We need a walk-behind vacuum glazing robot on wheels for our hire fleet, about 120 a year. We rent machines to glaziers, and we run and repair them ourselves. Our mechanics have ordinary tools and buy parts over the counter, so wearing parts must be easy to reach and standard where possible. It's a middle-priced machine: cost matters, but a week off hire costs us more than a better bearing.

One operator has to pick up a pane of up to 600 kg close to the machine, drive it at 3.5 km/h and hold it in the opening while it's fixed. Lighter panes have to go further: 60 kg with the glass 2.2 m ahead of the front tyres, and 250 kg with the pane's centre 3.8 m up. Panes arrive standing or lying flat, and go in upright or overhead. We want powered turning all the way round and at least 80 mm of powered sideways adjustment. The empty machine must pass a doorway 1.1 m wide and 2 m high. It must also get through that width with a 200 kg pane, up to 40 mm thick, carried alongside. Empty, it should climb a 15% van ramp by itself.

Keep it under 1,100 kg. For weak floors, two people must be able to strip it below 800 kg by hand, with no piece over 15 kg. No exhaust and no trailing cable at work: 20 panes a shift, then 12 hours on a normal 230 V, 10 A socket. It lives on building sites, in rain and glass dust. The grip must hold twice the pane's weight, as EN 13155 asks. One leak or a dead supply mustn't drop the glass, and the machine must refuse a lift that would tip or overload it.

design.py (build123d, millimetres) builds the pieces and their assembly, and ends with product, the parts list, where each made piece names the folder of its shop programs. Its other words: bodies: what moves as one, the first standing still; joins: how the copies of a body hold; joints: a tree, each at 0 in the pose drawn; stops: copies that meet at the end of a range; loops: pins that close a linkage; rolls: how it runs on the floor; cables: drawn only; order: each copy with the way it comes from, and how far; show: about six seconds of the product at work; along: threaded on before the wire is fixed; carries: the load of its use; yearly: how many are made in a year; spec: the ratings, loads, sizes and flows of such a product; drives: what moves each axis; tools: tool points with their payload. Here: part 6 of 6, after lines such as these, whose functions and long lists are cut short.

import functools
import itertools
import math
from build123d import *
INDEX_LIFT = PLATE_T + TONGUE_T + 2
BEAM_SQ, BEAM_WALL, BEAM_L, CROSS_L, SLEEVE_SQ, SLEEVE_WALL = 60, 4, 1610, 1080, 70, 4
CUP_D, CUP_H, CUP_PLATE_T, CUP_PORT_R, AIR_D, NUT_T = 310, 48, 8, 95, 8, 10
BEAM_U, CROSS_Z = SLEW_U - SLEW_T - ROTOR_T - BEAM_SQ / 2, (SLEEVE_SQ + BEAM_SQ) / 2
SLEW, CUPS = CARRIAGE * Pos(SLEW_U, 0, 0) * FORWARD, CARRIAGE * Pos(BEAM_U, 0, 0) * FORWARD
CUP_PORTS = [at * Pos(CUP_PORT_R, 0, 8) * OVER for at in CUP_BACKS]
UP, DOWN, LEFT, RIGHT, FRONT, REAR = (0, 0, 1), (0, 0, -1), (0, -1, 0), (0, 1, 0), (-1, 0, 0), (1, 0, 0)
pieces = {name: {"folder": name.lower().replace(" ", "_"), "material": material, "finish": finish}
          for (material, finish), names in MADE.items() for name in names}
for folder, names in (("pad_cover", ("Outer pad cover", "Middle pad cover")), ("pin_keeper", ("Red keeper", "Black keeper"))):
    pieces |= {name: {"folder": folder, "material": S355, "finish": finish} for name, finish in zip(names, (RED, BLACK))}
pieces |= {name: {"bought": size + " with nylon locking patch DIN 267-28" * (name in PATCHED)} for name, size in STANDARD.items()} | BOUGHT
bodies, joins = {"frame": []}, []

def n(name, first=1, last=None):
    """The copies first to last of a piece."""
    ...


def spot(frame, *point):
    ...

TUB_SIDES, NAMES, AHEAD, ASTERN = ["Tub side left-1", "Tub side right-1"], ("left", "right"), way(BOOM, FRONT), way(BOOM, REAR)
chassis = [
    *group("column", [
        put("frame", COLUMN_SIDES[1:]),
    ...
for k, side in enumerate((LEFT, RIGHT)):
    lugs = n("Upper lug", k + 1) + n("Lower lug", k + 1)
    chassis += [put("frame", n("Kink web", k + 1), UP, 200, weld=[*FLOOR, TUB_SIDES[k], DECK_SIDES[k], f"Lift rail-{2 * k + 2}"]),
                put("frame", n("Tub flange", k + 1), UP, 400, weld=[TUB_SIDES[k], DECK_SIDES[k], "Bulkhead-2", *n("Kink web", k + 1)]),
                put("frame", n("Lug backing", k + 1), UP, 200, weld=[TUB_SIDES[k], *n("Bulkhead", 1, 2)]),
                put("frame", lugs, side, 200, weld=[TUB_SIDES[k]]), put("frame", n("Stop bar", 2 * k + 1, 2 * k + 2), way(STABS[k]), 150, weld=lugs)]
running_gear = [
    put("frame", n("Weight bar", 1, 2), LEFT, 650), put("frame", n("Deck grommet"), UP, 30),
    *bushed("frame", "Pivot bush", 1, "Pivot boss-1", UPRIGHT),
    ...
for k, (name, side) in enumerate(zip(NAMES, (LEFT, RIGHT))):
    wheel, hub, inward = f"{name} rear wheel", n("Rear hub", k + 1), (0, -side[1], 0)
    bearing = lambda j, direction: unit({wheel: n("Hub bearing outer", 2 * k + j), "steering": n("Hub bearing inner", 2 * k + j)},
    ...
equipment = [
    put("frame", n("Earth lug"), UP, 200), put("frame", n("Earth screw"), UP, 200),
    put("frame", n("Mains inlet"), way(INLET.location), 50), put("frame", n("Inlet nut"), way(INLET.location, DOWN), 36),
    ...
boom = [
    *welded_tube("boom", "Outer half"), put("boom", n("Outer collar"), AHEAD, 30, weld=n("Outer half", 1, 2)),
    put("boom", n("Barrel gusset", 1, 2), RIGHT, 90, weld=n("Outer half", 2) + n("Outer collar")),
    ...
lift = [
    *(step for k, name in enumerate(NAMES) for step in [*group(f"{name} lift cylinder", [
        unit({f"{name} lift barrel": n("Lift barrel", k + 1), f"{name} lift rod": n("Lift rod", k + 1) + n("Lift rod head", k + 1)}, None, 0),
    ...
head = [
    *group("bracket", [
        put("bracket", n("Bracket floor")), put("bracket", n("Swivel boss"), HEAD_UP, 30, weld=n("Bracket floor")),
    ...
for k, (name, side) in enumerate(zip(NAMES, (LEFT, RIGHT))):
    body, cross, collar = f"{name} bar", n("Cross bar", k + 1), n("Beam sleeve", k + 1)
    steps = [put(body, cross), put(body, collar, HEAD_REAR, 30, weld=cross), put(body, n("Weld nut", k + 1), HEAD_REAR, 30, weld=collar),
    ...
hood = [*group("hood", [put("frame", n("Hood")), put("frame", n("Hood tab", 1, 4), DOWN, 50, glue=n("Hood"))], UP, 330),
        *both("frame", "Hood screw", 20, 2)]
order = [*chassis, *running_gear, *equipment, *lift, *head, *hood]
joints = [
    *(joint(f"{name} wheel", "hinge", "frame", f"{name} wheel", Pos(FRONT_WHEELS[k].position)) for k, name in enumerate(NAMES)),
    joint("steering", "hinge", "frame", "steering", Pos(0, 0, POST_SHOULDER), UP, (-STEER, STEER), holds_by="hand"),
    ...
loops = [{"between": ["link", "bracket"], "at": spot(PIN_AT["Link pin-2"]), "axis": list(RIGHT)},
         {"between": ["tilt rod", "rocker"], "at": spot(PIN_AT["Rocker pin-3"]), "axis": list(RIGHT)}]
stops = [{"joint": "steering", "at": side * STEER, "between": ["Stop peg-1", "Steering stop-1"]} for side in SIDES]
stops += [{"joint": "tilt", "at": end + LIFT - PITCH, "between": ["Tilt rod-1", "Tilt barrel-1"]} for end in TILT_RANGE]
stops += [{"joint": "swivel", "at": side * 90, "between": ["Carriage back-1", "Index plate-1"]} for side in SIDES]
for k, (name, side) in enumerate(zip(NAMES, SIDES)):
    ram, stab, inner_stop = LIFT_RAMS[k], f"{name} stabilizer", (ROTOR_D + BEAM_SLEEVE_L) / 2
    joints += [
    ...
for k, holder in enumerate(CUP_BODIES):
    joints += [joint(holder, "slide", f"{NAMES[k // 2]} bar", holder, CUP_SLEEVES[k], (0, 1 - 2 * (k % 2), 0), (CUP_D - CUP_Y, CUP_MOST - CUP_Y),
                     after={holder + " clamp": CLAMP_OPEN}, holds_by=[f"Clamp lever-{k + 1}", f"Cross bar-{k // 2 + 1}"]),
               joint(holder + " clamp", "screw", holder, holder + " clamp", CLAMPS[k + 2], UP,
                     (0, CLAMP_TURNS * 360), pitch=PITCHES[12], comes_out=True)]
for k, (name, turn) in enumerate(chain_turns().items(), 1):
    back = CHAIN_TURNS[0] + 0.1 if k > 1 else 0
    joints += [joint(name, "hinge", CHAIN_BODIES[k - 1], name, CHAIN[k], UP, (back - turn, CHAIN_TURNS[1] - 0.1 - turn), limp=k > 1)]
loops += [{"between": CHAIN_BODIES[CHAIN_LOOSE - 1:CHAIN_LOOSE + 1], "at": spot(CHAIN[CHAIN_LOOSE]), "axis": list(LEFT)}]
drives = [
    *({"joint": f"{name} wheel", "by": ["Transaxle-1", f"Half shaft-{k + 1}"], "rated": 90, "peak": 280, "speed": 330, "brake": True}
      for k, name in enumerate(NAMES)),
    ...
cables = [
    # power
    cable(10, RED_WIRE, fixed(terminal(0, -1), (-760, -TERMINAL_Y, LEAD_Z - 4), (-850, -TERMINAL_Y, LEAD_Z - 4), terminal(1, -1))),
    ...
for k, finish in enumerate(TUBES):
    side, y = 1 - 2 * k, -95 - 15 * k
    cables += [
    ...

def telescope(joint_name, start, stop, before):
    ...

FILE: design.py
product = {
    "name": "Wheeled vacuum glazing robot, 600 kg",
    "yearly": 120,
    "pieces": pieces, "bodies": bodies, "joins": joins, "joints": joints, "loops": loops, "stops": stops,
    "drives": drives, "cables": cables, "order": order,
    "rolls": {"along": list(FRONT),
              "wheels": [[f"{name} {kind}", f"Tyre-{2 * j + k + 1}"] for j, kind in enumerate(("wheel", "rear wheel"))
                         for k, name in enumerate(NAMES)]},
    "tools": [{"on": "Main beam-1", "at": spot(CUPS, 0, 0, CROSS_Z + SLEEVE_SQ / 2 + CUP_PLATE_T + CUP_H), "payload_kg": 600}],
    # The limiter enforces the load at each reach: the rated 600 kg with the boom drawn in, and, by tipping, 200 kg in this pose and 75 kg fully out and level.
    # These leave a margin of 1.4 and more. On a slope, or with the pane swung aside or overhead, the stabilizers must be out.
    "carries": [{"on": n("Cup", 1, 6), "newtons": 1960}],
    "show": [
        *telescope("extension 1", 0, -6, 0),
        {"move": {"lift": -35, "tilt": -57}, "seconds": 1},
        {"move": {"lift": 0, "tilt": -2}, "seconds": 1},
        *telescope("extension 1", -6, -8, 0),
        {"move": {"index pin": INDEX_LIFT, "steering": 25}, "seconds": 0.3},
        {"move": {"swivel": 45, "steering": 0}, "seconds": 0.5},
        {"move": {"roll": 500}, "seconds": 0.8},
        {"move": {"swivel": 0}, "seconds": 0.5},
        {"move": {"index pin": 0, "rotation": 90}, "seconds": 0.8},
        *telescope("extension 1", -8, 0, 0), *telescope("extension 2", 0, 6, 0),
        {"move": {"side shift": 50, "lift": 2, "tilt": -4}, "seconds": 0.7}],
    "spec": {"grams": 954000, "volts": 24,
             "flows": [{"of": "air", "bar": 0.75, "in": spot(at, 0, 0, -26), "out": spot(at, 0, 0, 44), "bore": 5}
                       for at in CUP_PORTS[:1] + CUP_PORTS[2:3]]}}
